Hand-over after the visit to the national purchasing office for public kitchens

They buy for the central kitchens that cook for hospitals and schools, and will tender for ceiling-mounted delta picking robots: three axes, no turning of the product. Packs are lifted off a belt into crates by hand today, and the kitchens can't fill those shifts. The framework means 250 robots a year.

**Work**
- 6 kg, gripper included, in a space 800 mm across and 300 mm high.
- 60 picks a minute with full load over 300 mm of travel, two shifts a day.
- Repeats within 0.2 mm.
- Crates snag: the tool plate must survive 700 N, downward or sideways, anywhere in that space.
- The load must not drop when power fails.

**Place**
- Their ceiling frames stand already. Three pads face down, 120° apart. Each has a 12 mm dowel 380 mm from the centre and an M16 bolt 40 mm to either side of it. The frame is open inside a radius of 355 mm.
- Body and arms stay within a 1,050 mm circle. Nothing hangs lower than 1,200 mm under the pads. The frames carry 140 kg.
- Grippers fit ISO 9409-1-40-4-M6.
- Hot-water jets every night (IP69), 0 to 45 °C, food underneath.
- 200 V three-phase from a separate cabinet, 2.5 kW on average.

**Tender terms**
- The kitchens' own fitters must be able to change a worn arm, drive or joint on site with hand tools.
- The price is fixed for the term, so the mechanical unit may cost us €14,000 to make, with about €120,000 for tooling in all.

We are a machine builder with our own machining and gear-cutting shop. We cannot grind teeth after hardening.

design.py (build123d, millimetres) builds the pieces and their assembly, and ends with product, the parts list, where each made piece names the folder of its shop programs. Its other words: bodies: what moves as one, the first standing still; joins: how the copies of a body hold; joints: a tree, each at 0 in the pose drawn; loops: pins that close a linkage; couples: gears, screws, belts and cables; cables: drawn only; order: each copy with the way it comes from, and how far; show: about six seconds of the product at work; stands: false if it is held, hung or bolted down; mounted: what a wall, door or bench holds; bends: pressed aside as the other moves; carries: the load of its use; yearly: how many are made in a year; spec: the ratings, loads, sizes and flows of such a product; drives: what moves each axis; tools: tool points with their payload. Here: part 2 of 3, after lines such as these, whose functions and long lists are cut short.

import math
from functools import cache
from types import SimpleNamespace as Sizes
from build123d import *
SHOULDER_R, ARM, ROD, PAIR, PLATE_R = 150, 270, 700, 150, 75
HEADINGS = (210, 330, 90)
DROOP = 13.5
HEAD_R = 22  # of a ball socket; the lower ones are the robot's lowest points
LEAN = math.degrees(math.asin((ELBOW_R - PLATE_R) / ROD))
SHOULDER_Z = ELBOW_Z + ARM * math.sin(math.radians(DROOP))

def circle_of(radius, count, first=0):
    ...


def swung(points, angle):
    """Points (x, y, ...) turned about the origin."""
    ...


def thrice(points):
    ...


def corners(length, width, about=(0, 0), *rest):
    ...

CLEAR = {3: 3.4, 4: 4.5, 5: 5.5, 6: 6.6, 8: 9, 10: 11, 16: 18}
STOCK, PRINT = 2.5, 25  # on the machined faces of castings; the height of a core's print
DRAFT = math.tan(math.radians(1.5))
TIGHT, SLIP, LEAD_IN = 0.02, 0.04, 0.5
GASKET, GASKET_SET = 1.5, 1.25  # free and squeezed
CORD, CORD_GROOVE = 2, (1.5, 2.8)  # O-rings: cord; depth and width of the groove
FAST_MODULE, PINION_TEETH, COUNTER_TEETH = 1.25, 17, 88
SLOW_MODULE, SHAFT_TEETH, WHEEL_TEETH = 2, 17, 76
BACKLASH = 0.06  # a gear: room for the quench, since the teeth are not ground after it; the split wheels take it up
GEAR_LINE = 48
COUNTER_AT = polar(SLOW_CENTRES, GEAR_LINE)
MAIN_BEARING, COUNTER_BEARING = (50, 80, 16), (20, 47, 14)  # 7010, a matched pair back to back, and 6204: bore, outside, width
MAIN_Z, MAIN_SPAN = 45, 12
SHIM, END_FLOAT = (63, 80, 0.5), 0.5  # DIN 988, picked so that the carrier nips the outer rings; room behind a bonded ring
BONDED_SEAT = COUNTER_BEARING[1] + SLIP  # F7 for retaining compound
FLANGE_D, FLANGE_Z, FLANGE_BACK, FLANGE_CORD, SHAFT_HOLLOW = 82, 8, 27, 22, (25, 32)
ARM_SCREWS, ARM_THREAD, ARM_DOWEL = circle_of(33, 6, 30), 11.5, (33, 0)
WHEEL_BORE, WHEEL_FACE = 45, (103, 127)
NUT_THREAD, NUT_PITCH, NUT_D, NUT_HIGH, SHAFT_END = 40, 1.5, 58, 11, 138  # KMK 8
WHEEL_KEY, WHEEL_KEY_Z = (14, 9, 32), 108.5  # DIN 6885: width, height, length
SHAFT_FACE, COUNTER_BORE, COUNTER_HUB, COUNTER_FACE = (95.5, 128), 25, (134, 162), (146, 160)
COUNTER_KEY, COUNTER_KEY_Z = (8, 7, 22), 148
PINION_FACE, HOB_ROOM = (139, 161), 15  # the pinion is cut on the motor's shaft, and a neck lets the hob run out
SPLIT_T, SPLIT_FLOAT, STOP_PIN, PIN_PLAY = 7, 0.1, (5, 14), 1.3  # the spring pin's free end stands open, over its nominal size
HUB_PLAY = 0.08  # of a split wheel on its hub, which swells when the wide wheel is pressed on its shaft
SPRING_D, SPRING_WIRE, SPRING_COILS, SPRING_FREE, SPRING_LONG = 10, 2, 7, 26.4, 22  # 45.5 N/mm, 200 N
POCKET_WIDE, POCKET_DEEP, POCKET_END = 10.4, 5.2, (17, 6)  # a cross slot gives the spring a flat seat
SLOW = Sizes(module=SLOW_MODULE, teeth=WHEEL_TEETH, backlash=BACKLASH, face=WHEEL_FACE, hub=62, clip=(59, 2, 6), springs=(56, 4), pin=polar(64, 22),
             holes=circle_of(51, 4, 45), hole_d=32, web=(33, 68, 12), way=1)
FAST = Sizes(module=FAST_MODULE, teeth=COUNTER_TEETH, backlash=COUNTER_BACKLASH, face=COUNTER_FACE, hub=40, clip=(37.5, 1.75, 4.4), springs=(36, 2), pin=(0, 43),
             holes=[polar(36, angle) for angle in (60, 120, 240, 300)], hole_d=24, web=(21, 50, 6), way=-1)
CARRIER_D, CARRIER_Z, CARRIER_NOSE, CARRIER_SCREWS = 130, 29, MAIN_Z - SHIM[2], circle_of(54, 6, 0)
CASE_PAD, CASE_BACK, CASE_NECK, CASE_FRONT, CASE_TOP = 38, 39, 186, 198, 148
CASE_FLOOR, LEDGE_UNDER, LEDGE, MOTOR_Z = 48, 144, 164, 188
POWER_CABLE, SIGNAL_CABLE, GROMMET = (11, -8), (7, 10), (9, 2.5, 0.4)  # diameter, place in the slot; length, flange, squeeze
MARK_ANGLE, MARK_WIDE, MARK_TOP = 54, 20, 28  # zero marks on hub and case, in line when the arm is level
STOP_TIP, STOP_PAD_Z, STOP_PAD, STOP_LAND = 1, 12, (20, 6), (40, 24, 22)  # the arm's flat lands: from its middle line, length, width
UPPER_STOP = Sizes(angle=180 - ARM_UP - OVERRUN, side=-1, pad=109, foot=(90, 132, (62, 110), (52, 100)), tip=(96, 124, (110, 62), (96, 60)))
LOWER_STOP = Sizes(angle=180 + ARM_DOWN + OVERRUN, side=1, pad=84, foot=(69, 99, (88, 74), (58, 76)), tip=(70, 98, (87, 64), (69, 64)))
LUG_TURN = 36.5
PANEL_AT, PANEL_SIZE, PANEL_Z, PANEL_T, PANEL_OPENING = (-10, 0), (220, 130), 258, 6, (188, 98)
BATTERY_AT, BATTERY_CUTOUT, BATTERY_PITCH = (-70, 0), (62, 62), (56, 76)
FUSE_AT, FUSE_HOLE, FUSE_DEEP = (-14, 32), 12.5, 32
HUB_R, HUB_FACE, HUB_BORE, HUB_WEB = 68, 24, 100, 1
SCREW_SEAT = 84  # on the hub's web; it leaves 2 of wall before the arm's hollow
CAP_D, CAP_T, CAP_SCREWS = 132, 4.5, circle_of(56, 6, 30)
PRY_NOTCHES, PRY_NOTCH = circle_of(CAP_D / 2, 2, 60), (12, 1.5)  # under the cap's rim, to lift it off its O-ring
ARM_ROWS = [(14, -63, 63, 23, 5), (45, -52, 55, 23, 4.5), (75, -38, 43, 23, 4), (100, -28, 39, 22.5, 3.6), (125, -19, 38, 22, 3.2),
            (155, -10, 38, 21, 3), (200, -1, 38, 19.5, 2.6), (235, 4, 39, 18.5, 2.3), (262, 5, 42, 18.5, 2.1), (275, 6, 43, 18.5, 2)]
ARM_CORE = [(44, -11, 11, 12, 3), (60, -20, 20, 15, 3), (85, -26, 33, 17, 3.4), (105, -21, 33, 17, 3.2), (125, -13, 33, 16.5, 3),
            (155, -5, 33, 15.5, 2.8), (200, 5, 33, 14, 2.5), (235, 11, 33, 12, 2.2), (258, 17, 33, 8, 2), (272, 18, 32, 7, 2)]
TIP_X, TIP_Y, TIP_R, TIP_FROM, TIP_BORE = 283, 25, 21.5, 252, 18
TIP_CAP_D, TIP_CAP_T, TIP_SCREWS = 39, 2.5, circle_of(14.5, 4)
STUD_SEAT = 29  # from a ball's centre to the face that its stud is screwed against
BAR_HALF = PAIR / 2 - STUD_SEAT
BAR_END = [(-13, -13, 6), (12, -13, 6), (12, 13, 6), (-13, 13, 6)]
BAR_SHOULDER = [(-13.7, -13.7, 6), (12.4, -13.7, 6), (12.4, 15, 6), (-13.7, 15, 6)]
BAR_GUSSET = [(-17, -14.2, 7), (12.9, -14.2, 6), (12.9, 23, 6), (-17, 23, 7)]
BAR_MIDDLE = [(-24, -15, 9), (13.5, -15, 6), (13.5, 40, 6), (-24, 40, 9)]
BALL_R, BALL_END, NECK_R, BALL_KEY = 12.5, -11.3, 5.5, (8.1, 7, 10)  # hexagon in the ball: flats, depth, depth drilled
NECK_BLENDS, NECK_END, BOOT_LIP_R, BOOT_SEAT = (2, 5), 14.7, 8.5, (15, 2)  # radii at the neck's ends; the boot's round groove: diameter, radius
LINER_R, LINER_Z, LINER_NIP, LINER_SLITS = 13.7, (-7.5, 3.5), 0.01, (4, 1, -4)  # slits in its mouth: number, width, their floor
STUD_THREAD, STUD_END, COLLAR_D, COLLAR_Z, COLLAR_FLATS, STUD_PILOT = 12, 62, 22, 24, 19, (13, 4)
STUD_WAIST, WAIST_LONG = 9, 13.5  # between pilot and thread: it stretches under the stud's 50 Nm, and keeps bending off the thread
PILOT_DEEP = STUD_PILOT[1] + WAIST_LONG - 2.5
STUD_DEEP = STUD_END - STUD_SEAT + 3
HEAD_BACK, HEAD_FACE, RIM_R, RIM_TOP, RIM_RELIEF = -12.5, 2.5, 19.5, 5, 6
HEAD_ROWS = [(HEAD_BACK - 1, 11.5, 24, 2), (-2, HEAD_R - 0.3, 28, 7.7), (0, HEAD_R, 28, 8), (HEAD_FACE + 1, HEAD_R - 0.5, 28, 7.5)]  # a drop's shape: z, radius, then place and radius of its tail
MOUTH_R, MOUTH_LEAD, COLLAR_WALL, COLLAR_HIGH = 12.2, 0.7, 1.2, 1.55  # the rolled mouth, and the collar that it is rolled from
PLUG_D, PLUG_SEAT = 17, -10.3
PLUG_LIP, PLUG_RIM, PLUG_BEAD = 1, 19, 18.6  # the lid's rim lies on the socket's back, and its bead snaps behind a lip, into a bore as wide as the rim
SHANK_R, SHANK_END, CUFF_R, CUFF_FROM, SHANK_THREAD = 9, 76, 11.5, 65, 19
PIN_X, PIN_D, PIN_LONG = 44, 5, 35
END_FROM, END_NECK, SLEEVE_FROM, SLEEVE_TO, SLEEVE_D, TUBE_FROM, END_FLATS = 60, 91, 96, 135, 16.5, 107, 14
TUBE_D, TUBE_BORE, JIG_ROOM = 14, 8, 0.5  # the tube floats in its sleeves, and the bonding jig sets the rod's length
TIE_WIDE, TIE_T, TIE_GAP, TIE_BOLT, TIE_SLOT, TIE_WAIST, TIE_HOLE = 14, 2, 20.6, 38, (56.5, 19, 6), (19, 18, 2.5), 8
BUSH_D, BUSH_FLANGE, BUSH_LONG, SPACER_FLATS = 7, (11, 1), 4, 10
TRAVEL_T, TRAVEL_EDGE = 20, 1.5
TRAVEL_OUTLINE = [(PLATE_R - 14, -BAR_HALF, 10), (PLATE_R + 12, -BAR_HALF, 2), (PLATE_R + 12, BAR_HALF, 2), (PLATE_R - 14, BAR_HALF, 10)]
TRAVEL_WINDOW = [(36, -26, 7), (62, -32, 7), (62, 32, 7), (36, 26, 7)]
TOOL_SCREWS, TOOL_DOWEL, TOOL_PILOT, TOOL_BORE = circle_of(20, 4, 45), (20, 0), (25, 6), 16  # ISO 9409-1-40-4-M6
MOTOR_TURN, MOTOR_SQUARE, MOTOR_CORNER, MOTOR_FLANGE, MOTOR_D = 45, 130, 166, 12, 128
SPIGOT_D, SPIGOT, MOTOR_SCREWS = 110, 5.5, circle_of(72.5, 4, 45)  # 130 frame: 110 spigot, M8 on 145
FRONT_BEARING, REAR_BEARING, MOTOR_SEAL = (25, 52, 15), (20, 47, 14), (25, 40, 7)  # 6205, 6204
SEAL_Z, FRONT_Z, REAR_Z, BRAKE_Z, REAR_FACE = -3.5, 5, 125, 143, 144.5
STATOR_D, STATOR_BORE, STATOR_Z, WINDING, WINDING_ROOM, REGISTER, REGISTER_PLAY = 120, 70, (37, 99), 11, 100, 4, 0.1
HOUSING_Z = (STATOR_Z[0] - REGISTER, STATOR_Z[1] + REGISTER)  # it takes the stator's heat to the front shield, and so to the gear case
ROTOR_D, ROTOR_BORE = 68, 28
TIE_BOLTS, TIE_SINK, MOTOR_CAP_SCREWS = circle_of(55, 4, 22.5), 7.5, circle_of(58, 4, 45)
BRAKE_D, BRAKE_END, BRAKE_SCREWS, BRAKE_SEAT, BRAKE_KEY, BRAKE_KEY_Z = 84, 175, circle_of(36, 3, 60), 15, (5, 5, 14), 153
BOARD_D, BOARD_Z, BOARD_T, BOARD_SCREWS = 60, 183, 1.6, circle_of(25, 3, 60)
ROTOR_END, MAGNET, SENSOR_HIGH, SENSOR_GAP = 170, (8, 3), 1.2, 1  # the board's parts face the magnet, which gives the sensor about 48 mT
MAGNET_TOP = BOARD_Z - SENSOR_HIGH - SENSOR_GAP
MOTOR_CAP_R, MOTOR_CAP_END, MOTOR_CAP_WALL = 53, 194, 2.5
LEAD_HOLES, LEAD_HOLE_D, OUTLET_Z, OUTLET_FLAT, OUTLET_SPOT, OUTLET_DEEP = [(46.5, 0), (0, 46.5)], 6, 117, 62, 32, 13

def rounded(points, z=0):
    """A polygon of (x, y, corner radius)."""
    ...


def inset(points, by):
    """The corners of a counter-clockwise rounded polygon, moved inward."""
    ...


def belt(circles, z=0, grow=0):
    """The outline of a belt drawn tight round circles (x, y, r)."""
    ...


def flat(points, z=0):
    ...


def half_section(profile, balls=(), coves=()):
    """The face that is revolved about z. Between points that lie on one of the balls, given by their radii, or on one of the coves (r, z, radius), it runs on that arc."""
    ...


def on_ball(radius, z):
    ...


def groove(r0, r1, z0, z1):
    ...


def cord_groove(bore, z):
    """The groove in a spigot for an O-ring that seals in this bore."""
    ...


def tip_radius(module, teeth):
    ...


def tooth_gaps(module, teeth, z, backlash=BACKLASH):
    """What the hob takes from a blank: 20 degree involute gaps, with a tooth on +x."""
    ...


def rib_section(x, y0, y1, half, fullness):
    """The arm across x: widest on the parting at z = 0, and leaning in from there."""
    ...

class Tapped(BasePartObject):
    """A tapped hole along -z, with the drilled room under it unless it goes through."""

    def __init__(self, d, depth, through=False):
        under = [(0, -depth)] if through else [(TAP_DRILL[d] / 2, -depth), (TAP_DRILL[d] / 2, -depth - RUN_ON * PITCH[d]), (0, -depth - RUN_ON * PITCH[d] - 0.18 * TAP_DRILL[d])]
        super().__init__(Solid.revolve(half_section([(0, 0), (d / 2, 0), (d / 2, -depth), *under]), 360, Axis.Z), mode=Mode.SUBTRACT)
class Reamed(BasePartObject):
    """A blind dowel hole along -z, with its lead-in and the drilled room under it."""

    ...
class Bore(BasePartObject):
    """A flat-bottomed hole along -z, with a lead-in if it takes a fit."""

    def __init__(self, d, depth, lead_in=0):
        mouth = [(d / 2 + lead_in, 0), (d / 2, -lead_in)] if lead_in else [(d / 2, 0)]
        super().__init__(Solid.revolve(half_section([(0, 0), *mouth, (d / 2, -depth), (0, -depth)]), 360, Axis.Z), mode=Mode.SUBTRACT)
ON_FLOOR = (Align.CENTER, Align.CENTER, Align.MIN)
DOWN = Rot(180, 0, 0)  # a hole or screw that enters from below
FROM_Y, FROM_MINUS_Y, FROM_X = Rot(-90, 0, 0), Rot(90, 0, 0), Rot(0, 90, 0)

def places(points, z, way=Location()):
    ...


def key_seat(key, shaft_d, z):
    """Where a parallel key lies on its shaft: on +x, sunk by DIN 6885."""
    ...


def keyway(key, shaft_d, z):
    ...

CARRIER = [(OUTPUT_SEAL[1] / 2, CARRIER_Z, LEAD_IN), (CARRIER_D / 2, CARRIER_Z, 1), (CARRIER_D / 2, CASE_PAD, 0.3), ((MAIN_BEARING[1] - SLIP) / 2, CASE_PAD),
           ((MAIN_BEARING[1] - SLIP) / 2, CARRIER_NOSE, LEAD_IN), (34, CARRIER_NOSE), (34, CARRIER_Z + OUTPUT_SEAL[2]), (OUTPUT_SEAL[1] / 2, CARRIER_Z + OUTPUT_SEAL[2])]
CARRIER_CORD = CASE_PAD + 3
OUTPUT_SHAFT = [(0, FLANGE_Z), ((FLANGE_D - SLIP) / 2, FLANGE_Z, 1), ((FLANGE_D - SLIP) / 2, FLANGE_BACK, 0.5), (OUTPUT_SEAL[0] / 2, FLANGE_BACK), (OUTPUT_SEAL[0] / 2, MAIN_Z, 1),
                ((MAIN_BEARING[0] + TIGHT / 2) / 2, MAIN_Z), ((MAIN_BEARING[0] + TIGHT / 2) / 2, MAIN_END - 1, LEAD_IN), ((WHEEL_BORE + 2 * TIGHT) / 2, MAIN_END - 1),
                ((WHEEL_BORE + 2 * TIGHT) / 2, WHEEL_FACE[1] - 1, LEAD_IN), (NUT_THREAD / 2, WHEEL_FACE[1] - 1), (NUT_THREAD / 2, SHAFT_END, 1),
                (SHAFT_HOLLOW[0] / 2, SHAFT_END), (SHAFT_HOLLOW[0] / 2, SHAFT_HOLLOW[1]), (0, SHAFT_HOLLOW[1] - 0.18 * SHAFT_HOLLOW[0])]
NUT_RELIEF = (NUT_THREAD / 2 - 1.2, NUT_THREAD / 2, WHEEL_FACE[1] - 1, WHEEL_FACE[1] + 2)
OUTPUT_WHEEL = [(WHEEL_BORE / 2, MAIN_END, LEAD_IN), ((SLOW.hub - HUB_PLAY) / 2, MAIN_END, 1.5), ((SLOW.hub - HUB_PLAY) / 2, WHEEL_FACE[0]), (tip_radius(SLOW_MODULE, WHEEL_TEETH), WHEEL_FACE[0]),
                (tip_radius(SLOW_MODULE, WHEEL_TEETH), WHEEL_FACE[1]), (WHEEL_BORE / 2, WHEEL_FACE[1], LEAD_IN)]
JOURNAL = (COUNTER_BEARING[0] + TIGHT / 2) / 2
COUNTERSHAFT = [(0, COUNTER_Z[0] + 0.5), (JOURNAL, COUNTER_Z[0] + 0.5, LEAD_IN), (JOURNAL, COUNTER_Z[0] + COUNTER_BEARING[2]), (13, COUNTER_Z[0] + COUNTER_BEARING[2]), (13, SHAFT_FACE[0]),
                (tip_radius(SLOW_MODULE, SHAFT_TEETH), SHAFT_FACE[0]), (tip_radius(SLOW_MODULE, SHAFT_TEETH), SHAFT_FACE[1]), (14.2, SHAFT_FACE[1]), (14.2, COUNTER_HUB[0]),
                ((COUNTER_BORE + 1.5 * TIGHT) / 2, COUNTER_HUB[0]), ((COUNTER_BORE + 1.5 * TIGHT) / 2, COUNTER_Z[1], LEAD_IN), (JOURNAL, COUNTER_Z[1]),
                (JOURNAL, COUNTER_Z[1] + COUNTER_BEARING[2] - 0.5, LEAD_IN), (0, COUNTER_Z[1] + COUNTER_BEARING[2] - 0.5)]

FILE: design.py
COUNTER_WHEEL = [(COUNTER_BORE / 2, COUNTER_HUB[0], LEAD_IN), ((FAST.hub - HUB_PLAY) / 2, COUNTER_HUB[0], 1), ((FAST.hub - HUB_PLAY) / 2, COUNTER_FACE[0]), (tip_radius(FAST_MODULE, COUNTER_TEETH), COUNTER_FACE[0]),
                 (tip_radius(FAST_MODULE, COUNTER_TEETH), COUNTER_FACE[1]), (FAST.web[0], COUNTER_FACE[1]), (FAST.web[0], COUNTER_HUB[1]), (COUNTER_BORE / 2, COUNTER_HUB[1], LEAD_IN)]
INNER_SPACER = [(25.1, 0, 0.3), (29, 0, 0.3), (29, MAIN_SPAN, 0.3), (25.1, MAIN_SPAN, 0.3)]
OUTER_SPACER = [(36, 0, 0.3), (39.9, 0, 0.3), (39.9, MAIN_SPAN, 0.3), (36, MAIN_SPAN, 0.3)]


def turned(profile, *grooves, balls=()):
    with BuildPart() as piece:
        revolve(half_section(profile, balls), Axis.Z)
        for sizes in grooves:
            revolve(groove(*sizes), Axis.Z, mode=Mode.SUBTRACT)
    return piece.part


def make_seal_carrier():
    with BuildPart() as carrier:
        revolve(half_section(CARRIER), Axis.Z)
        revolve(groove(*cord_groove(MAIN_BEARING[1], CARRIER_CORD)), Axis.Z, mode=Mode.SUBTRACT)
        with Locations(places(CARRIER_SCREWS, CARRIER_Z, DOWN)):
            CounterBoreHole(CLEAR[5] / 2, 5, 5.5, CASE_PAD - CARRIER_Z)
    return carrier.part


def make_output_shaft():
    with BuildPart() as shaft:
        revolve(half_section(OUTPUT_SHAFT), Axis.Z)
        for sizes in (NUT_RELIEF, cord_groove(FLANGE_D, FLANGE_CORD)):
            revolve(groove(*sizes), Axis.Z, mode=Mode.SUBTRACT)
        with Locations(places(ARM_SCREWS, FLANGE_Z, DOWN)):
            Tapped(8, ARM_THREAD)
        with Locations(places([ARM_DOWEL], FLANGE_Z, DOWN)):
            Reamed(8, 10)
        with BuildSketch(key_seat(WHEEL_KEY, WHEEL_BORE, WHEEL_KEY_Z)):
            SlotOverall(WHEEL_KEY[2], WHEEL_KEY[0])
        extrude(amount=WHEEL_KEY[1], mode=Mode.SUBTRACT)
    return shaft.part


def split_face(stage):
    return stage.face[0] - SPLIT_FLOAT - SPLIT_T, stage.face[0] - SPLIT_FLOAT


def split_turn(stage):
    """How far a split wheel stands behind its wheel when the two grip their mate."""
    return -stage.way * math.degrees(2 * (stage.backlash + BACKLASH) / (stage.module * stage.teeth))


def split_profile(stage):
    (z0, z1), tip = split_face(stage), tip_radius(stage.module, stage.teeth)
    return [(stage.hub / 2, z0, 0.3), (tip, z0), (tip, z1), (stage.hub / 2, z1, LEAD_IN)]


def hub_groove(stage):
    groove_d, thick, _ = stage.clip
    return groove_d / 2, stage.hub / 2, split_face(stage)[0] - thick, split_face(stage)[0] + 0.15


def pocket_slots(stage, split=False):
    """The springs' pockets as slots (x, y, direction, length, width): one along each spring, and one across the end that it presses."""
    (radius, count), way, slots = stage.springs, -stage.way if split else stage.way, []
    for angle in (360 * k / count - split * split_turn(stage) for k in range(count)):
        for y, turn, size in ((-POCKET_WIDE / 4 - 0.25, 90, (SPRING_LONG + POCKET_WIDE / 2 - 0.5, POCKET_WIDE)), ((SPRING_LONG - POCKET_END[1]) / 2, 0, POCKET_END)):
            slots.append((*swung([(radius, way * y)], angle)[0], angle + turn, *size))
    return slots


def pockets(stage, z, split=False):
    with BuildSketch(Plane.XY.offset(z), mode=Mode.PRIVATE) as outline:
        for x, y, angle, long, wide in pocket_slots(stage, split):
            with Locations((x, y)):
                SlotOverall(long, wide, rotation=angle)
    return outline.sketch


def wide_wheel(stage, profile, key):
    (z0, z1), (inner, outer, deep), (bore_r, hub_end, _) = stage.face, stage.web, profile[0]
    with BuildPart() as wheel:
        revolve(half_section(profile), Axis.Z)
        for sizes in (hub_groove(stage), (inner, outer, z1 - deep, z1)):
            revolve(groove(*sizes), Axis.Z, mode=Mode.SUBTRACT)
        extrude(keyway(key, 2 * bore_r, hub_end), profile[-1][1] - hub_end, dir=(0, 0, 1), mode=Mode.SUBTRACT)
        extrude(pockets(stage, z0), POCKET_DEEP, dir=(0, 0, 1), mode=Mode.SUBTRACT)
        with Locations(places(stage.holes, z1)):
            Bore(stage.hole_d, z1 - z0)
        with Locations((*stage.pin, z1)):
            Bore(STOP_PIN[0], z1 - z0)
        extrude(tooth_gaps(stage.module, stage.teeth, z0, stage.backlash), z1 - z0, dir=(0, 0, 1), mode=Mode.SUBTRACT)
    return wheel.part


def split_wheel(stage):
    z0, z1 = split_face(stage)
    with BuildPart() as wheel:
        revolve(half_section(split_profile(stage)), Axis.Z)
        extrude(pockets(stage, z1, split=True), POCKET_DEEP, dir=(0, 0, -1), mode=Mode.SUBTRACT)
        with Locations(places(stage.holes, z1)):
            Bore(stage.hole_d, SPLIT_T)
        with Locations((*stage.pin, z1)):
            Bore(STOP_PIN[0] + PIN_PLAY, SPLIT_T)
        extrude(tooth_gaps(stage.module, stage.teeth, z0, stage.backlash), SPLIT_T, dir=(0, 0, 1), mode=Mode.SUBTRACT)
    return wheel.part


def make_output_wheel():
    return wide_wheel(SLOW, OUTPUT_WHEEL, WHEEL_KEY)


def make_output_split_wheel():
    return split_wheel(SLOW)


def make_countershaft():
    with BuildPart() as shaft:
        revolve(half_section(COUNTERSHAFT), Axis.Z)
        with BuildSketch(key_seat(COUNTER_KEY, COUNTER_BORE, COUNTER_KEY_Z)):
            SlotOverall(COUNTER_KEY[2], COUNTER_KEY[0])
        extrude(amount=COUNTER_KEY[1], mode=Mode.SUBTRACT)
        extrude(tooth_gaps(SLOW_MODULE, SHAFT_TEETH, SHAFT_FACE[0]), SHAFT_FACE[1] - SHAFT_FACE[0], dir=(0, 0, 1), mode=Mode.SUBTRACT)
    return shaft.part


def make_counter_wheel():
    return wide_wheel(FAST, COUNTER_WHEEL, COUNTER_KEY)


def make_counter_split_wheel():
    return split_wheel(FAST)


def make_gear_spring():
    return turned([(SPRING_D / 2 - SPRING_WIRE, 0), (SPRING_D / 2, 0), (SPRING_D / 2, SPRING_LONG), (SPRING_D / 2 - SPRING_WIRE, SPRING_LONG)])


def make_inner_spacer():
    return turned(INNER_SPACER)


def make_outer_spacer():
    return turned(OUTER_SPACER)


# ================================================================ servo motor
CLIP_Z, REGISTER_R, REAR_NOSE = FRONT_Z + FRONT_BEARING[2], (STATOR_D - REGISTER_PLAY) / 2, STATOR_Z[1] + 0.5
PINION_Z = [z - MOTOR_Z for z in PINION_FACE]
FRONT_SHIELD = [(18, -SPIGOT, 0.5), ((SPIGOT_D - SLIP) / 2, -SPIGOT, LEAD_IN), ((SPIGOT_D - SLIP) / 2, 0), (MOTOR_CORNER / 2, 0), (MOTOR_CORNER / 2, MOTOR_FLANGE), (MOTOR_D / 2, MOTOR_FLANGE),
                (MOTOR_D / 2, HOUSING_Z[0]), (REGISTER_R, HOUSING_Z[0]), (REGISTER_R, STATOR_Z[0], LEAD_IN), (WINDING_ROOM / 2, STATOR_Z[0]), (WINDING_ROOM / 2, CLIP_Z + 4.5),
                (FRONT_BEARING[1] / 2, CLIP_Z + 4.5, LEAD_IN), (FRONT_BEARING[1] / 2, FRONT_Z), (MOTOR_SEAL[1] / 2, FRONT_Z, LEAD_IN), (MOTOR_SEAL[1] / 2, SEAL_Z), (18, SEAL_Z)]
CLIP_GROOVE = (FRONT_BEARING[1] / 2, 27.5, CLIP_Z, CLIP_Z + 2.15)  # DIN 472, 52
SPIGOT_CORD = -2.7
MOTOR_HOUSING = [(STATOR_D / 2, HOUSING_Z[0], LEAD_IN), (MOTOR_D / 2, HOUSING_Z[0], 0.3), (MOTOR_D / 2, HOUSING_Z[1], 0.3), (STATOR_D / 2, HOUSING_Z[1], LEAD_IN)]
REAR_SHIELD = [(WINDING_ROOM / 2, REAR_NOSE), (REGISTER_R, REAR_NOSE, LEAD_IN), (REGISTER_R, HOUSING_Z[1]), (MOTOR_D / 2, HOUSING_Z[1]), (MOTOR_D / 2, REAR_FACE, 0.5),
               ((BRAKE_D + SLIP) / 2, REAR_FACE, 0.3), ((BRAKE_D + SLIP) / 2, BRAKE_Z), (18, BRAKE_Z, 0.3), (18, REAR_Z + REAR_BEARING[2] + END_FLOAT),
               (BONDED_SEAT / 2, REAR_Z + REAR_BEARING[2] + END_FLOAT), (BONDED_SEAT / 2, REAR_Z, LEAD_IN), (WINDING_ROOM / 2, REAR_Z)]
SEAL_LAND, PINION_TIP = (MOTOR_SEAL[0] - SLIP) / 2, tip_radius(FAST_MODULE, PINION_TEETH)  # the teeth pass through the seal's lip with 0.5 to spare
PINION_NECK = (8.8, 13, PINION_Z[1], PINION_Z[1] + HOB_ROOM)
ROTOR_SHAFT = [(0, PINION_Z[0]), (PINION_TIP, PINION_Z[0]), (PINION_TIP, PINION_NECK[3]), (SEAL_LAND, PINION_NECK[3] + 2), (SEAL_LAND, FRONT_Z - 0.5),
               ((FRONT_BEARING[0] + TIGHT / 2) / 2, FRONT_Z), ((FRONT_BEARING[0] + TIGHT / 2) / 2, CLIP_Z), (16, CLIP_Z, 0.3), (16, STATOR_Z[0], 0.3), ((ROTOR_BORE + 2 * TIGHT) / 2, STATOR_Z[0]),
               ((ROTOR_BORE + 2 * TIGHT) / 2, STATOR_Z[1], LEAD_IN), (13, STATOR_Z[1]), (13, REAR_Z, 0.3), (JOURNAL, REAR_Z), (JOURNAL, BRAKE_Z + 2, LEAD_IN),
               ((BRAKE_SEAT + TIGHT) / 2, BRAKE_Z + 2), ((BRAKE_SEAT + TIGHT) / 2, ROTOR_END, LEAD_IN), (0, ROTOR_END)]
MAGNET_HOLDER = [(0, ROTOR_END - 9), (3, ROTOR_END - 9, 0.6), (3, ROTOR_END), (6, ROTOR_END), (6, MAGNET_TOP, 0.3), (MAGNET[0] / 2 + 0.05, MAGNET_TOP), (MAGNET[0] / 2 + 0.05, MAGNET_TOP - MAGNET[1]), (0, MAGNET_TOP - MAGNET[1])]
HOLDER_RELIEF, HOLDER_FLATS = (2.2, 3, ROTOR_END - 2, ROTOR_END), (10, ROTOR_END + 6)
MOTOR_CAP = [(MOTOR_CAP_R - MOTOR_CAP_WALL, REAR_FACE), (MOTOR_D / 2, REAR_FACE), (MOTOR_D / 2 - 0.1, REAR_FACE + 3), (MOTOR_CAP_R, REAR_FACE + 3), (MOTOR_CAP_R - 1.5, MOTOR_CAP_END),
             (0, MOTOR_CAP_END), (0, MOTOR_CAP_END - MOTOR_CAP_WALL), (MOTOR_CAP_R - MOTOR_CAP_WALL - 1.5, MOTOR_CAP_END - MOTOR_CAP_WALL)]
OUTLETS = [Pos(OUTLET_FLAT, 0, OUTLET_Z) * FROM_X, Rot(0, 0, 90) * Pos(OUTLET_FLAT, 0, OUTLET_Z) * FROM_X]  # encoder, power


def make_front_shield():
    with BuildPart() as shield:
        revolve(half_section(FRONT_SHIELD), Axis.Z)
        for sizes in (CLIP_GROOVE, cord_groove(SPIGOT_D, SPIGOT_CORD)):
            revolve(groove(*sizes), Axis.Z, mode=Mode.SUBTRACT)
        Box(MOTOR_SQUARE, MOTOR_SQUARE, 200, mode=Mode.INTERSECT)
        with Locations(places(MOTOR_SCREWS, MOTOR_FLANGE)):
            Bore(CLEAR[8], MOTOR_FLANGE)
        with Locations(places(TIE_BOLTS, STATOR_Z[0])):
            Tapped(5, 12)
    return shield.part


def make_motor_housing():
    return turned(MOTOR_HOUSING)


def make_rear_shield():
    with BuildPart() as shield:
        revolve(half_section(REAR_SHIELD), Axis.Z)
        with Locations(places(TIE_BOLTS, REAR_FACE)):
            CounterBoreHole(CLEAR[5] / 2, 5, TIE_SINK, REAR_FACE - REAR_NOSE)
        with Locations(places(BRAKE_SCREWS, BRAKE_Z) + places(MOTOR_CAP_SCREWS, REAR_FACE)):
            Tapped(4, 10)
        with Locations(places(LEAD_HOLES, REAR_FACE)):
            Bore(LEAD_HOLE_D, REAR_FACE - REAR_Z)
        with Locations(OUTLETS):
            Tapped(16, OUTLET_DEEP, through=True)
            Cylinder(OUTLET_SPOT / 2, 5, align=ON_FLOOR, mode=Mode.SUBTRACT)
    return shield.part


def make_rotor_shaft():
    with BuildPart() as shaft:
        revolve(half_section(ROTOR_SHAFT), Axis.Z)
        revolve(groove(*PINION_NECK), Axis.Z, mode=Mode.SUBTRACT)
        extrude(tooth_gaps(FAST_MODULE, PINION_TEETH, PINION_Z[0]), PINION_Z[1] - PINION_Z[0], dir=(0, 0, 1), mode=Mode.SUBTRACT)
        with BuildSketch(key_seat(BRAKE_KEY, BRAKE_SEAT, BRAKE_KEY_Z)):
            SlotOverall(BRAKE_KEY[2], BRAKE_KEY[0])
        extrude(amount=BRAKE_KEY[1], mode=Mode.SUBTRACT)
        with Locations((0, 0, ROTOR_END)):
            Tapped(6, 11)
    return shaft.part


def make_magnet_holder():
    with BuildPart() as holder:
        revolve(half_section(MAGNET_HOLDER), Axis.Z)
        revolve(groove(*HOLDER_RELIEF), Axis.Z, mode=Mode.SUBTRACT)
        with Locations([(0, side * (HOLDER_FLATS[0] / 2 + 2), HOLDER_FLATS[1]) for side in (1, -1)]):
            Box(14, 4, 10, align=ON_FLOOR, mode=Mode.SUBTRACT)
    return holder.part


def make_encoder_board():
    with BuildPart() as board:
        with BuildSketch():
            Circle(BOARD_D / 2)
            with Locations(BOARD_SCREWS):
                Circle(1.6, mode=Mode.SUBTRACT)
        extrude(amount=BOARD_T)
    return board.part


def make_encoder_cap():
    with BuildPart() as cap:
        revolve(half_section(MOTOR_CAP), Axis.Z)
        for z, radius in ((MOTOR_CAP_END, 2 * MOTOR_CAP_WALL), (MOTOR_CAP_END - MOTOR_CAP_WALL, MOTOR_CAP_WALL), (REAR_FACE + 3, 1)):
            fillet(cap.edges().filter_by(GeomType.CIRCLE).filter_by_position(Axis.Z, z - 0.01, z + 0.01).sort_by(SortBy.RADIUS)[0], radius)
        with Locations(places(MOTOR_CAP_SCREWS, REAR_FACE + 3)):
            Bore(CLEAR[4], 3)
    return cap.part


# ================================================================ upper arm
HUB_CAP = [(HUB_BORE / 2 - 5, HUB_FACE - 6), (HUB_BORE / 2 - 0.05, HUB_FACE - 6, LEAD_IN), (HUB_BORE / 2 - 0.05, HUB_FACE), (CAP_D / 2, HUB_FACE), (CAP_D / 2, HUB_FACE + CAP_T, 2),
           (0, HUB_FACE + CAP_T), (0, HUB_FACE + 1), (HUB_BORE / 2 - 5, HUB_FACE + 1)]
TIP_CAP = [(0, -6), (TIP_BORE / 2 - 0.05, -6, LEAD_IN), (TIP_BORE / 2 - 0.05, 0), (TIP_CAP_D / 2, 0), (TIP_CAP_D / 2, TIP_CAP_T, 0.8), (0, TIP_CAP_T)]
CAP_CORD = -3  # from the cap's face
TIP = Location(Plane((TIP_X, TIP_Y, 0), x_dir=(0, 0, -1), z_dir=(1, 0, 0)))


@cache
def arm_outside():
    with BuildPart() as arm:
        revolve(half_section([(0, -FLANGE_BACK - STOCK), (HUB_R - 1, -FLANGE_BACK - STOCK, 4), (HUB_R, 0), (HUB_R - 1, HUB_FACE + STOCK, 4), (0, HUB_FACE + STOCK)]), Axis.Z)
        loft([rib_section(*row) for row in ARM_ROWS])
        loft([flat(swung(corners(20 - 2 * by, MARK_WIDE - 2 * by, (HUB_R - 6, 0)), -MARK_ANGLE), z) for by, z in ((0.8, -FLANGE_BACK - STOCK), (0, 0), (6, 6))], ruled=True)
        for stop in (UPPER_STOP, LOWER_STOP):
            high, long, wide = STOP_LAND
            land = [(stop.pad + x, -stop.side * y, 3) for x, y in ((long / 2, high), (-long / 2, high), (-long, high - 24), (long, high - 24))][::-stop.side]
            loft([rounded(inset(land, by), z) for by, z in ((DRAFT * wide, -wide), (0, 0), (8, 8))], ruled=True)
        half = [(BAR_GUSSET, 21), (BAR_SHOULDER, 30), (BAR_END, BAR_HALF + STOCK)]
        loft([Pos(ARM, 0) * rounded(rim, z) for rim, z in (*((rim, -z) for rim, z in half[::-1]), (BAR_MIDDLE, 0), *half)], ruled=True)
        add(TIP * Solid.revolve(half_section([(0, TIP_FROM - TIP_X - 6), (TIP_R - 6, TIP_FROM - TIP_X - 6), (TIP_R, TIP_FROM - TIP_X + 8), (TIP_R, STOCK), (0, STOCK + 1)]), 360, Axis.Z))
    return arm.part


@cache
def arm_core():
    """The hollow from hub to tip, with a print at each end"""
    with BuildPart() as core:
        loft([rib_section(*row) for row in ARM_CORE])
        revolve(half_section([(0, HUB_WEB + STOCK), (HUB_BORE / 2 - 4, HUB_WEB + STOCK, 1.5), (HUB_BORE / 2 - STOCK, HUB_FACE + STOCK), (HUB_BORE / 2 - 5, HUB_FACE + 22), (0, HUB_FACE + 22)]), Axis.Z)
        add(TIP * Solid.make_cylinder(TIP_BORE / 2 - 1.5, 50, Plane((0, 0, -22))))
    return core.part


def make_upper_arm():
    with BuildPart() as arm:
        add(arm_outside())
        add(arm_core(), mode=Mode.SUBTRACT)
        with Locations(Pos(0, 0, HUB_FACE + 5), Pos(0, 0, -FLANGE_BACK - 5) * DOWN):
            Bore(2 * HUB_R + 12, 5)
        with Locations(Pos(0, 0, -FLANGE_BACK) * DOWN):  # pilot for the shaft's flange
            Bore(FLANGE_D, FLANGE_BACK - FLANGE_Z, 1)
        with Locations((0, 0, HUB_FACE)):
            Bore(HUB_BORE, 8, 1)
            Bore(SCREW_SEAT, HUB_FACE - HUB_WEB)
        with Locations(places(ARM_SCREWS, HUB_WEB)):
            Bore(CLEAR[8], HUB_WEB + FLANGE_Z)
        with Locations(places([(-ARM_DOWEL[0], 0)], -FLANGE_Z, DOWN)):
            Bore(8, HUB_WEB + FLANGE_Z, LEAD_IN)
        with Locations(places(CAP_SCREWS, HUB_FACE)):
            Tapped(6, 13.5)
        with Locations(Pos(ARM, 0, BAR_HALF + 5), Pos(ARM, 0, -BAR_HALF - 5) * DOWN):
            Bore(44, 5)
        with Locations(Pos(ARM, 0, BAR_HALF), Pos(ARM, 0, -BAR_HALF) * DOWN):
            Tapped(STUD_THREAD, STUD_DEEP)
            Bore(STUD_PILOT[0], PILOT_DEEP, LEAD_IN)
        with Locations(Pos(TIP_X, 0, 0)):
            Box(10, 120, 120, align=(Align.MIN, Align.CENTER, Align.CENTER), mode=Mode.SUBTRACT)
        with Locations(TIP):
            Bore(TIP_BORE, 9, LEAD_IN)
        with Locations([TIP * at for at in places(TIP_SCREWS, 0)]):
            Tapped(4, 9)
    return arm.part


def make_hub_cap():
    with BuildPart() as cap:
        revolve(half_section(HUB_CAP), Axis.Z)
        revolve(groove(*cord_groove(HUB_BORE, HUB_FACE + CAP_CORD)), Axis.Z, mode=Mode.SUBTRACT)
        with Locations(places(CAP_SCREWS, HUB_FACE + CAP_T)):
            Bore(CLEAR[6], CAP_T)
        with Locations(places(PRY_NOTCHES, HUB_FACE, DOWN)):
            Bore(*PRY_NOTCH)
    return cap.part


def make_tip_cap():
    with BuildPart() as cap:
        revolve(half_section(TIP_CAP), Axis.Z)
        revolve(groove(*cord_groove(TIP_BORE, CAP_CORD)), Axis.Z, mode=Mode.SUBTRACT)
        with Locations(places(TIP_SCREWS, TIP_CAP_T)):
            Bore(CLEAR[4], TIP_CAP_T)
    return cap.part

# ================================================================ ball joints, rods and plate
# The stud's bar is bought quenched and tempered (1.4021 +QT800). It is hardened further from the ball to the collar, and every step on that length is a cove: (r, z, radius)
BALL_COVE = (NECK_R + NECK_BLENDS[0], on_ball(BALL_R + NECK_BLENDS[0], NECK_R + NECK_BLENDS[0])[0], NECK_BLENDS[0])
NECK_COVE = (NECK_R + NECK_BLENDS[1], NECK_END, NECK_BLENDS[1])
BOOT_COVE = (BOOT_SEAT[0] / 2 + BOOT_SEAT[1], COLLAR_Z - BOOT_SEAT[1], BOOT_SEAT[1])
LIP_Z = [z + way * on_ball(radius, r - BOOT_LIP_R)[0] for (r, z, radius), way in ((NECK_COVE, 1), (BOOT_COVE, -1))]
PILOT_R, PILOT_END = (STUD_PILOT[0] - SLIP / 2) / 2, STUD_SEAT + STUD_PILOT[1]
BALL_STUD = [(0, BALL_END), on_ball(BALL_R, BALL_END), (BALL_R, 0), tuple(v * BALL_R / (BALL_R + BALL_COVE[2]) for v in BALL_COVE[:2]), (NECK_R, BALL_COVE[1]), (NECK_R, NECK_END),
             (BOOT_LIP_R, LIP_Z[0]), (BOOT_LIP_R, LIP_Z[1]), (BOOT_COVE[0], COLLAR_Z), (COLLAR_D / 2, COLLAR_Z, 0.6), (COLLAR_D / 2, STUD_SEAT), (PILOT_R, STUD_SEAT), (PILOT_R, PILOT_END, 0.3),
             (STUD_THREAD / 2, PILOT_END), (STUD_THREAD / 2, STUD_END, 1.3), (0, STUD_END)]
THREAD_FROM, WAIST_BLEND = PILOT_END + WAIST_LONG, (STUD_THREAD - STUD_WAIST) / 2
WAIST_COVES = [(STUD_THREAD / 2, z, WAIST_BLEND) for z in (THREAD_FROM - WAIST_BLEND, PILOT_END + WAIST_BLEND)]
STUD_RELIEF = [(STUD_THREAD / 2, PILOT_END), (STUD_THREAD / 2, THREAD_FROM), *((STUD_WAIST / 2, z) for _, z, _ in WAIST_COVES)]
# The liner is greased and sprung onto the ball; its slits lie clear of the rod's line. The socket's collar is then rolled down on it: that presses it on the ball, and leaves a mouth smaller than the ball.
LINER_BORE = BALL_R - LINER_NIP
LINER = [on_ball(LINER_BORE, LINER_Z[0]), on_ball(LINER_R, LINER_Z[0]), (LINER_R, 0), (LINER_R, LINER_Z[1]), on_ball(LINER_BORE, LINER_Z[1])]
SEAT_FOOT, LIP_TOP = on_ball(LINER_R, PLUG_RIM / 2), HEAD_BACK + PLUG_LIP
SOCKET_SEAT = [(0, HEAD_BACK), (PLUG_D / 2, HEAD_BACK), (PLUG_D / 2, LIP_TOP), (PLUG_RIM / 2, LIP_TOP), (PLUG_RIM / 2, -SEAT_FOOT[0]), (LINER_R, 0), (LINER_R, RIM_TOP), (0, RIM_TOP)]
ROLLED_LIP = [(MOUTH_R, LINER_Z[1]), (LINER_R, LINER_Z[1]), (LINER_R, RIM_TOP), (MOUTH_R, RIM_TOP, MOUTH_LEAD)]
OPEN_COLLAR = [(LINER_R, RIM_TOP), (LINER_R + COLLAR_WALL, RIM_TOP), (LINER_R + COLLAR_WALL, RIM_TOP + COLLAR_HIGH), (LINER_R, RIM_TOP + COLLAR_HIGH, 0.3)]
SOCKET_PLUG = [(0, HEAD_BACK - 1.9), (6, HEAD_BACK - 1.9), (PLUG_RIM / 2, HEAD_BACK - 0.6), (PLUG_RIM / 2, HEAD_BACK), (PLUG_D / 2 + 0.35, HEAD_BACK), (PLUG_D / 2 + 0.35, LIP_TOP),
               (PLUG_BEAD / 2, LIP_TOP), (PLUG_BEAD / 2, PLUG_SEAT, 0.9), (8.1, PLUG_SEAT), (4.5, HEAD_BACK - 0.4), (0, HEAD_BACK - 0.4)]
# The boot holds the grease. Its neck is stretched into the stud's groove, a fold in its crown gives 9 of length for the swing, and a ring, pushed on, squeezes its mouth on the socket's rim by a quarter
BOOT_WALL, BOOT_TOP, BOOT_FOLD = 1, BOOT_COVE[1] + 0.5, 17
BOOT_MOUTH, BOOT_NECK, RING_BORE = RIM_R - 0.15, BOOT_SEAT[0] / 2 - 0.3, RIM_R + 0.75 * BOOT_WALL
BOOT = [(BOOT_MOUTH, HEAD_FACE), (BOOT_MOUTH + BOOT_WALL, HEAD_FACE), (BOOT_MOUTH + BOOT_WALL, RIM_TOP + 1), (14.4, BOOT_TOP), (13.2, BOOT_TOP), (11.8, BOOT_FOLD + BOOT_WALL),
        (11.3, BOOT_FOLD + BOOT_WALL), (10.5, BOOT_TOP), (BOOT_NECK, BOOT_TOP), (BOOT_NECK, BOOT_TOP - BOOT_WALL), (9.7, BOOT_TOP - BOOT_WALL), (10.5, BOOT_FOLD), (12.5, BOOT_FOLD),
        (13.6, BOOT_TOP - 1.5), (13.9, BOOT_TOP - 1.5), (BOOT_MOUTH, RIM_TOP + 0.8)]
BOOT_RING = [(RING_BORE, HEAD_FACE, 0.4), (21.5, HEAD_FACE), (21.5, RIM_TOP + 0.5), (RING_BORE, RIM_TOP + 0.5)]
ROD_END = [(0, END_FROM), (STUD_THREAD / 2, END_FROM, 1.3), (STUD_THREAD / 2, SLEEVE_FROM), (SLEEVE_D / 2, SLEEVE_FROM, 1.5), (SLEEVE_D / 2, SLEEVE_TO, 0.4),
           (TUBE_D / 2 + 0.1, SLEEVE_TO, 0.3), (TUBE_D / 2 + 0.1, TUBE_FROM - JIG_ROOM), (0, TUBE_FROM - JIG_ROOM)]
END_RELIEF, END_FLATS_Z = (4.7, STUD_THREAD / 2, END_NECK, SLEEVE_FROM), (SLEEVE_FROM, SLEEVE_FROM + 9)


def make_ball_stud():
    with BuildPart() as stud:
        revolve(half_section(BALL_STUD, [BALL_R], [BALL_COVE, NECK_COVE, BOOT_COVE]), Axis.Z)
        revolve(half_section(STUD_RELIEF, coves=WAIST_COVES), Axis.Z, mode=Mode.SUBTRACT)
        flats, deep, drilled = BALL_KEY
        with Locations(Pos(0, 0, BALL_END) * DOWN):
            Bore(flats - 0.1, drilled)
        with BuildSketch(Plane.XY.offset(BALL_END)):
            RegularPolygon(flats / 2, 6, major_radius=False)
        extrude(amount=deep, mode=Mode.SUBTRACT)
        with Locations([(side * (COLLAR_FLATS / 2 + 2), 0, (COLLAR_Z + STUD_SEAT) / 2) for side in (1, -1)]):
            Box(4, COLLAR_D, STUD_SEAT - COLLAR_Z, mode=Mode.SUBTRACT)
    return stud.part


@cache
def socket_forging():
    with BuildPart() as forging:
        shank = [(0, 10), (SHANK_R, 10), (SHANK_R, CUFF_FROM - 2.5), (CUFF_R, CUFF_FROM), (CUFF_R, SHANK_END + 1), (0, SHANK_END + 2)]
        add(FROM_X * Solid.revolve(half_section(shank), 360, Axis.Z))
        extrude(Plane.XZ * flat([(0, HEAD_FACE + 1), (HEAD_R + 1, HEAD_FACE + 1), (HEAD_R + 13, SHANK_R + 0.5), (0, SHANK_R + 0.5)]), 20, both=True, mode=Mode.SUBTRACT)
        loft([belt([(0, 0, r), (x, 0, tail)], z) for z, r, x, tail in HEAD_ROWS], ruled=True)
        revolve(half_section([(0, HEAD_FACE), (HEAD_R - 1, HEAD_FACE), (HEAD_R - 1.5, RIM_TOP + COLLAR_HIGH + 1), (0, RIM_TOP + COLLAR_HIGH + 1)]), Axis.Z)
    return forging.part


def make_socket(rolled=True):
    with BuildPart() as socket:
        add(socket_forging())
        split(bisect_by=Plane.XY.offset(HEAD_BACK))
        with Locations((0, 0, RIM_TOP + 3)):
            Bore(2 * HEAD_R, 3)
        revolve(groove(RIM_R, RIM_R + RIM_RELIEF, HEAD_FACE, CUFF_R), Axis.Z, mode=Mode.SUBTRACT)
        revolve(half_section(SOCKET_SEAT, [LINER_R]), Axis.Z, mode=Mode.SUBTRACT)
        revolve(half_section(ROLLED_LIP if rolled else OPEN_COLLAR), Axis.Z)
        split(bisect_by=Plane.YZ.offset(SHANK_END), keep=Keep.BOTTOM)
        with Locations(Pos(SHANK_END, 0, 0) * FROM_X):
            Tapped(STUD_THREAD, SHANK_THREAD)
        with Locations(Pos(PIN_X, SHANK_R + 1, 0) * FROM_Y):
            Bore(PIN_D, 2 * SHANK_R + 2)
    return socket.part


def make_liner():
    count, wide, floor = LINER_SLITS
    with BuildPart() as liner:
        revolve(half_section(LINER, (LINER_BORE, LINER_R)), Axis.Z)
        with Locations((0, 0, floor)):
            with PolarLocations(BALL_R, count, 180 / count):
                Box(BALL_R, wide, BALL_R, align=ON_FLOOR, mode=Mode.SUBTRACT)
    return liner.part


def make_socket_lid():
    return turned(SOCKET_PLUG)


def make_boot():
    return turned(BOOT)


def make_boot_ring():
    return turned(BOOT_RING)


def make_rod_end():
    with BuildPart() as end:
        revolve(half_section(ROD_END), Axis.Z)
        revolve(groove(*END_RELIEF), Axis.Z, mode=Mode.SUBTRACT)
        with Locations([(side * (END_FLATS / 2 + 2), 0, END_FLATS_Z[0]) for side in (1, -1)]):
            Box(4, 20, END_FLATS_Z[1] - END_FLATS_Z[0], align=ON_FLOOR, mode=Mode.SUBTRACT)
    return end.part


def make_tie_plate():
    at, long, deep = TIE_WAIST
    notch = (long**2 / 4 + deep**2) / (2 * deep)
    with BuildPart() as tie:
        with BuildSketch():
            SlotCenterToCenter(PAIR, TIE_WIDE)
            with GridLocations(2 * at, TIE_WIDE + 2 * (notch - deep), 2, 2):
                Circle(notch, mode=Mode.SUBTRACT)
            Circle(TIE_HOLE / 2, mode=Mode.SUBTRACT)
            with GridLocations(2 * TIE_SLOT[0], 1, 2, 1):
                SlotOverall(*TIE_SLOT[1:], mode=Mode.SUBTRACT)
            with GridLocations(2 * TIE_BOLT, 1, 2, 1):
                Circle(CLEAR[5] / 2, mode=Mode.SUBTRACT)
            with GridLocations(PAIR, 1, 2, 1):
                Circle(BUSH_D / 2, mode=Mode.SUBTRACT)
        extrude(amount=TIE_T)
    return tie.part


def make_tie_spacer():
    with BuildPart() as spacer:
        with BuildSketch():
            RegularPolygon(SPACER_FLATS / 2, 6, major_radius=False)
            Circle(2.5, mode=Mode.SUBTRACT)
        extrude(amount=TIE_GAP / 2, both=True)
    return spacer.part


def make_travelling_plate():
    with BuildPart() as plate:
        extrude(rounded(thrice(TRAVEL_OUTLINE)), TRAVEL_T / 2, both=True)
        chamfer(plate.edges().filter_by(Plane.XY), TRAVEL_EDGE)
        for angle in (0, 120, 240):
            extrude(rounded(swung(TRAVEL_WINDOW, angle)), TRAVEL_T, both=True, mode=Mode.SUBTRACT)
            with Locations(Rot(0, 0, angle) * Pos(PLATE_R, BAR_HALF) * FROM_Y, Rot(0, 0, angle) * Pos(PLATE_R, -BAR_HALF) * FROM_MINUS_Y):
                Tapped(STUD_THREAD, STUD_DEEP)
                Bore(STUD_PILOT[0], PILOT_DEEP, LEAD_IN)
        with Locations(Pos(0, 0, -TRAVEL_T / 2) * DOWN):
            Bore(*TOOL_PILOT, LEAD_IN)
            Bore(TOOL_BORE, TRAVEL_T)
        with Locations(places(TOOL_SCREWS, -TRAVEL_T / 2, DOWN)):
            Tapped(6, 12)
        with Locations(places([TOOL_DOWEL], -TRAVEL_T / 2, DOWN)):
            Reamed(6, 10)
    return plate.part


# ================================================================ bought parts
SOCKET_HEAD = {3: (5.5, 2.5), 4: (7, 3), 5: (8.5, 4), 6: (10, 5), 8: (13, 6), 10: (16, 8)}  # ISO 4762: head, key
HEX_HEAD = {4: (7, 2.8), 5: (8, 3.5), 6: (10, 4), 8: (13, 5.3)}  # ISO 4017: flats, height
LOCKNUT = (18, 10.8)  # ISO 4032 M12
PLUG_AT, PLUG_END, BATTERY_DEEP, CELL, CLIP_RING = 14, 52, 52, (26, 50), (18, 11)
CLIP_BORE = POWER_CABLE[0] + SIGNAL_CABLE[0]


def shank(d, length):
    return [(0, -length), (d / 2, -length, min(0.12 * d, 0.6)), (d / 2, 0)]


def ring(inside, outside, z0, z1, edge=0.3):
    return [(inside / 2, z0, edge), (outside / 2, z0, edge), (outside / 2, z1, edge), (inside / 2, z1, edge)]


def hexagon(flats, high, bore=0):
    with BuildPart() as nut:
        revolve(half_section([(bore / 2, 0), (flats / 2, 0), (0.6 * flats, 0.06 * flats), (0.6 * flats, high - 0.06 * flats), (flats / 2, high), (bore / 2, high)]), Axis.Z)
        with BuildSketch():
            RegularPolygon(flats / 2 - 0.01, 6, major_radius=False)
        extrude(amount=high, mode=Mode.INTERSECT)
    return nut.part


@cache
def make_cap_screw(d, length):
    head, key = SOCKET_HEAD[d]
    with BuildPart() as screw:
        revolve(half_section([*shank(d, length), (head / 2, 0), (head / 2, d, 0.1 * d), (0, d)]), Axis.Z)
        with BuildSketch(Plane.XY.offset(d)):
            RegularPolygon(key / 2, 6, major_radius=False)
        extrude(amount=-0.55 * d, mode=Mode.SUBTRACT)
    return screw.part


@cache
def make_hex_bolt(d, length):
    with BuildPart() as bolt:
        revolve(half_section([*shank(d, length), (0, 0)]), Axis.Z)
        add(hexagon(*HEX_HEAD[d]))
    return bolt.part


@cache
def make_dowel(d, length):
    return turned([(0, 0), (d / 2, 0, d / 10), (d / 2, length, d / 10), (0, length)])


def make_grooved_pin():
    """The ridges of its middle third bite 0.25 into the hole; drawn as a plain swelling"""
    r, third = PIN_D / 2, PIN_LONG / 3
    return turned([(0, 0), (r, 0, 0.5), (r, third - 1), (r + 0.04, third + 1), (r + 0.04, 2 * third - 1), (r, 2 * third + 1), (r, PIN_LONG, 0.5), (0, PIN_LONG)])


@cache
def make_washer(bore, outside, thickness):
    return turned([(bore / 2, 0), (outside / 2, 0), (outside / 2, thickness), (bore / 2, thickness)])


@cache
def make_o_ring(seals_in):
    with BuildPart() as o_ring:
        Torus(seals_in / 2 - CORD_GROOVE[0] + CORD / 2, CORD / 2)
    return o_ring.part


@cache
def make_key(key):
    with BuildPart() as piece:
        with BuildSketch():
            SlotOverall(key[2], key[0])
        extrude(amount=key[1])
    return piece.part


@cache
def make_bearing_ring(bearing, outer):
    bore, outside, width = bearing
    race = round(bore + 0.32 * (outside - bore), 1)
    return turned(ring(race + 0.2, outside, 0, width) if outer else ring(bore, race, 0, width))


def make_shaft_seal(seal):
    """Case, and a lip that is drawn 0.15 into the shaft."""
    r, out, wide = seal[0] / 2, seal[1] / 2, seal[2]
    return turned([(r - 0.15, 0), (out, 0, 0.4), (out, wide, 0.4), (out - 2, wide), (out - 2, 2), (r + 3, 2), (r + 3, wide - 1), (r + 0.8, wide - 1), (r - 0.15, wide - 2.5), (r + 1, 2), (r - 0.15, 0.8)])


def make_shaft_nut():
    with BuildPart() as nut:
        revolve(half_section(ring(NUT_THREAD, NUT_D, 0, NUT_HIGH, 0.6)), Axis.Z)
        with PolarLocations(NUT_D / 2, 4):
            Box(5, 6, 3 * NUT_HIGH, mode=Mode.SUBTRACT)
    return nut.part


def make_circlip():
    with BuildPart() as clip:
        revolve(groove(22.5, CLIP_GROOVE[1], CLIP_Z, CLIP_Z + 2), Axis.Z)
        with Locations((25, 0, CLIP_Z)):
            Box(12, 12, 6, mode=Mode.SUBTRACT)
    return clip.part


def make_hub_clip(stage):
    r, _, z, _ = hub_groove(stage)
    _, thick, wide = stage.clip
    with BuildPart() as clip:
        revolve(groove(r, r + wide, z, z + thick), Axis.Z)
        with Locations((-r - wide / 2, 0, z)):
            Box(2 * wide, 4, 3 * thick, mode=Mode.SUBTRACT)
    return clip.part


def make_stop_pin():
    """Drawn closed, as it sits in its hole."""
    d, long = STOP_PIN
    return turned([(d / 2 - 1, 0), (d / 2, 0, 0.5), (d / 2, long, 0.5), (d / 2 - 1, long)])


def make_stator():
    (z0, z1), r = STATOR_Z, STATOR_BORE / 2
    with BuildPart() as stator:
        revolve(half_section([(r, z0), (r + 2, z0), (r + 2, z0 - WINDING, 3), (r + 13, z0 - WINDING, 3), (r + 13, z0), (STATOR_D / 2 - 0.02, z0, 0.3), (STATOR_D / 2 - 0.02, z1, 0.3),
                              (r + 13, z1), (r + 13, z1 + WINDING, 3), (r + 2, z1 + WINDING, 3), (r + 2, z1), (r, z1)]), Axis.Z)
        with Locations(places(TIE_BOLTS, z1)):
            Bore(CLEAR[5], z1 - z0)
    return stator.part


def make_rotor():
    with BuildPart() as rotor:
        revolve(half_section(ring(ROTOR_BORE, ROTOR_D, *STATOR_Z)), Axis.Z)
        with PolarLocations(ROTOR_D / 2, 8):  # gaps between the magnets
            Box(7, 3, 300, mode=Mode.SUBTRACT)
    return rotor.part


def make_brake():
    z = BRAKE_Z
    with BuildPart() as brake:
        revolve(half_section([(18, z), (BRAKE_D / 2, z, 0.5), (BRAKE_D / 2, BRAKE_END, 1), (13.5, BRAKE_END), (13.5, z + 11.2), (31.5, z + 11.2), (31.5, z + 3.8), (18, z + 3.8)]), Axis.Z)
        with Locations(places(BRAKE_SCREWS, BRAKE_END)):
            Bore(CLEAR[4], BRAKE_END - z)
        with Locations(places(BOARD_SCREWS, BRAKE_END)):
            Tapped(3, 7)
    return brake.part


def make_brake_disc():
    z = BRAKE_Z
    with BuildPart() as piece:
        revolve(half_section([(BRAKE_SEAT / 2, z + 2), (13, z + 2), (13, z + 4), (31, z + 4), (31, z + 11), (13, z + 11), (13, z + 19), (BRAKE_SEAT / 2, z + 19)]), Axis.Z)
        extrude(keyway(BRAKE_KEY, BRAKE_SEAT, z), 20, dir=(0, 0, 1), mode=Mode.SUBTRACT)
    return piece.part


def make_standoff():
    with BuildPart() as standoff:
        add(hexagon(5.5, BOARD_Z - BRAKE_END))
        revolve(half_section([*shank(3, 6), (0, 0)]), Axis.Z)
        with Locations((0, 0, BOARD_Z - BRAKE_END)):
            Bore(3, 6)
    return standoff.part


def make_magnet():
    return turned([(0, 0), (MAGNET[0] / 2, 0, 0.2), (MAGNET[0] / 2, MAGNET[1], 0.2), (0, MAGNET[1])])


def make_motor_socket():
    """Angled, keyed socket with an M16 x 1.5 stub."""
    with BuildPart() as socket:
        revolve(half_section([(5, -8), (8, -8, 0.6), (8, 0), (10.5, 0), (10.5, 23, 3), (0, 23), (0, 12), (5, 12)]), Axis.Z)
        with BuildSketch(Plane.YZ.offset(6)):
            with Locations((0, PLUG_AT)):
                Circle(8)
                with Locations((0, 8)):
                    Rectangle(3, 2, mode=Mode.SUBTRACT)
        extrude(amount=18)
    return socket.part


def make_motor_plug():
    with BuildPart() as plug:
        revolve(half_section([(8, 11), (10.5, 11, 0.6), (10.5, 26), (9.5, 27), (9.5, 42), (7, PLUG_END), (0, PLUG_END), (0, 24), (8, 24)]), Axis.Z)
    return plug.part


def make_bulkhead_socket(connector):
    r = connector.barrel / 2
    with BuildPart() as socket:
        extrude(rounded(corners(connector.flange, connector.flange, (0, 0), 5)), 4, dir=(0, 0, 1))
        revolve(half_section([(0, -16), (connector.back / 2, -16, 0.5), (connector.back / 2, 0), (r, 0), (r, 24, 1), (r - 3, 24, 0.5), (r - 3, 12), (0, 12)]), Axis.Z)
        with Locations((r - 3.5, 0, 12)):  # the key
            Box(3, 3, 10, align=ON_FLOOR)
        with Locations(places(circle_of(r - 8, connector.poles - 8, 10) + circle_of(r - 13, 8), 12)):
            Bore(1.6, 8)
        with Locations(places(corners(connector.pitch, connector.pitch), 4)):
            Bore(CLEAR[4], 4)
    return socket.part


def make_battery_box(lid=False):
    with BuildPart() as box:
        extrude(rounded(corners(68, 88, (0, 0), 6)), 3, dir=(0, 0, 1))
        if not lid:
            extrude(rounded(corners(BATTERY_CUTOUT[0] - 1, BATTERY_CUTOUT[1] - 1, (0, 0), 6)), BATTERY_DEEP, dir=(0, 0, -1))
            with Locations((0, 0, 3)):
                with GridLocations(CELL[0] + 2, CELL[0] + 2, 2, 2):
                    Bore(CELL[0] + 0.4, CELL[1])
        with Locations(places(corners(*BATTERY_PITCH), 3)):
            Bore(CLEAR[4], 3)
    return box.part


def make_cell():
    return turned([(0, 0), (CELL[0] / 2, 0, 0.6), (CELL[0] / 2, CELL[1] - 1.5, 0.6), (3.5, CELL[1] - 1.5), (3.5, CELL[1]), (0, CELL[1])])


def make_fuse_holder():
    return turned([(0, -FUSE_DEEP), (5, -FUSE_DEEP), (5, -14), (6, -14, 0.5), (6, 0), (8, 0), (8, 2.5), (6.5, 2.5), (6.5, 9, 0.5), (0, 9)])


def make_cable_clip():
    off, r = CLIP_RING
    with BuildPart() as clip:
        with BuildSketch(Plane.YZ):
            with Locations((-off, r)):
                Circle(r)
            with Locations((-off, 0)):
                Rectangle(off + 7, 1.6, align=Align.MIN)
            with Locations((-off, r)):
                Circle(CLIP_BORE / 2, mode=Mode.SUBTRACT)
        extrude(amount=6.5, both=True)
        Hole(CLEAR[6] / 2)
    return clip.part


def make_earth_lug():
    with BuildPart() as lug:
        with BuildSketch():
            Circle(6)
            Rectangle(18, 5, align=(Align.MIN, Align.CENTER))
            Circle(CLEAR[6] / 2, mode=Mode.SUBTRACT)
        extrude(amount=1)
    return lug.part


def make_filler_plug():
    with BuildPart() as plug:
        revolve(half_section([*shank(16, 12), (10.5, 0), (10.5, 3, 0.5), (0, 3)]), Axis.Z)
        with BuildSketch(Plane.XY.offset(3)):
            RegularPolygon(4, 6, major_radius=False)
        extrude(amount=-7.5, mode=Mode.SUBTRACT)
    return plug.part


def make_sight_glass():
    with BuildPart() as glass:
        revolve(half_section([*shank(16, 8), (0, 0)]), Axis.Z)
        add(hexagon(20, 7.5))
        with Locations(Pos(0, 0, 7.5), Pos(0, 0, -8) * DOWN):  # the window lies between
            Bore(11, 3)
    return glass.part


def make_stop_pad():
    return turned([*shank(5, 7), (STOP_PAD[0] / 2, 0), (STOP_PAD[0] / 2, STOP_PAD[1], 0.5), (0, STOP_PAD[1])])


def make_rod_tube():
    return turned(ring(TUBE_BORE, TUBE_D, TUBE_FROM, ROD - TUBE_FROM, 0.2))


def make_pivot_bush():
    flange, thick = BUSH_FLANGE
    return turned([(PIN_D / 2 + 0.02, -thick), (flange / 2, -thick), (flange / 2, 0), (BUSH_D / 2 + 0.04, 0), (BUSH_D / 2 + 0.04, BUSH_LONG - thick, 0.3), (PIN_D / 2 + 0.02, BUSH_LONG - thick)])


# ================================================================ where everything stands
def meshing(angle, teeth, toward, mate_teeth):
    """How far a gear's mate, which stands in the direction toward, is turned."""
    return toward + 180 + 180 / mate_teeth - (angle - toward) * teeth / mate_teeth


COUNTER_TURN = meshing(DROOP + split_turn(SLOW) / 2, WHEEL_TEETH, GEAR_LINE, SHAFT_TEETH)
ROTOR_TURN = meshing(COUNTER_TURN + split_turn(FAST) / 2, COUNTER_TEETH, GEAR_LINE + 180, PINION_TEETH)
DOWN_ROD = Vector(-math.sin(math.radians(LEAN)), 0, -math.cos(math.radians(LEAN)))
LEGS = [Rot(0, 0, heading) for heading in HEADINGS]
BASE = Pos(0, 0, SHOULDER_Z) * Rot(0, 0, HEADINGS[0] + LUG_TURN)
PANEL_TOP = PANEL_Z + GASKET_SET + PANEL_T
DRIVES = [leg * Location(Plane((SHOULDER_R, 0, SHOULDER_Z), x_dir=(-1, 0, 0), z_dir=(0, 1, 0))) for leg in LEGS]
OUTPUTS = [drive * Rot(0, 0, DROOP) for drive in DRIVES]
ARMS = [output * Rot(0, 180, 0) for output in OUTPUTS]
COUNTERS = [drive * Pos(*COUNTER_AT) * Rot(0, 0, COUNTER_TURN) for drive in DRIVES]
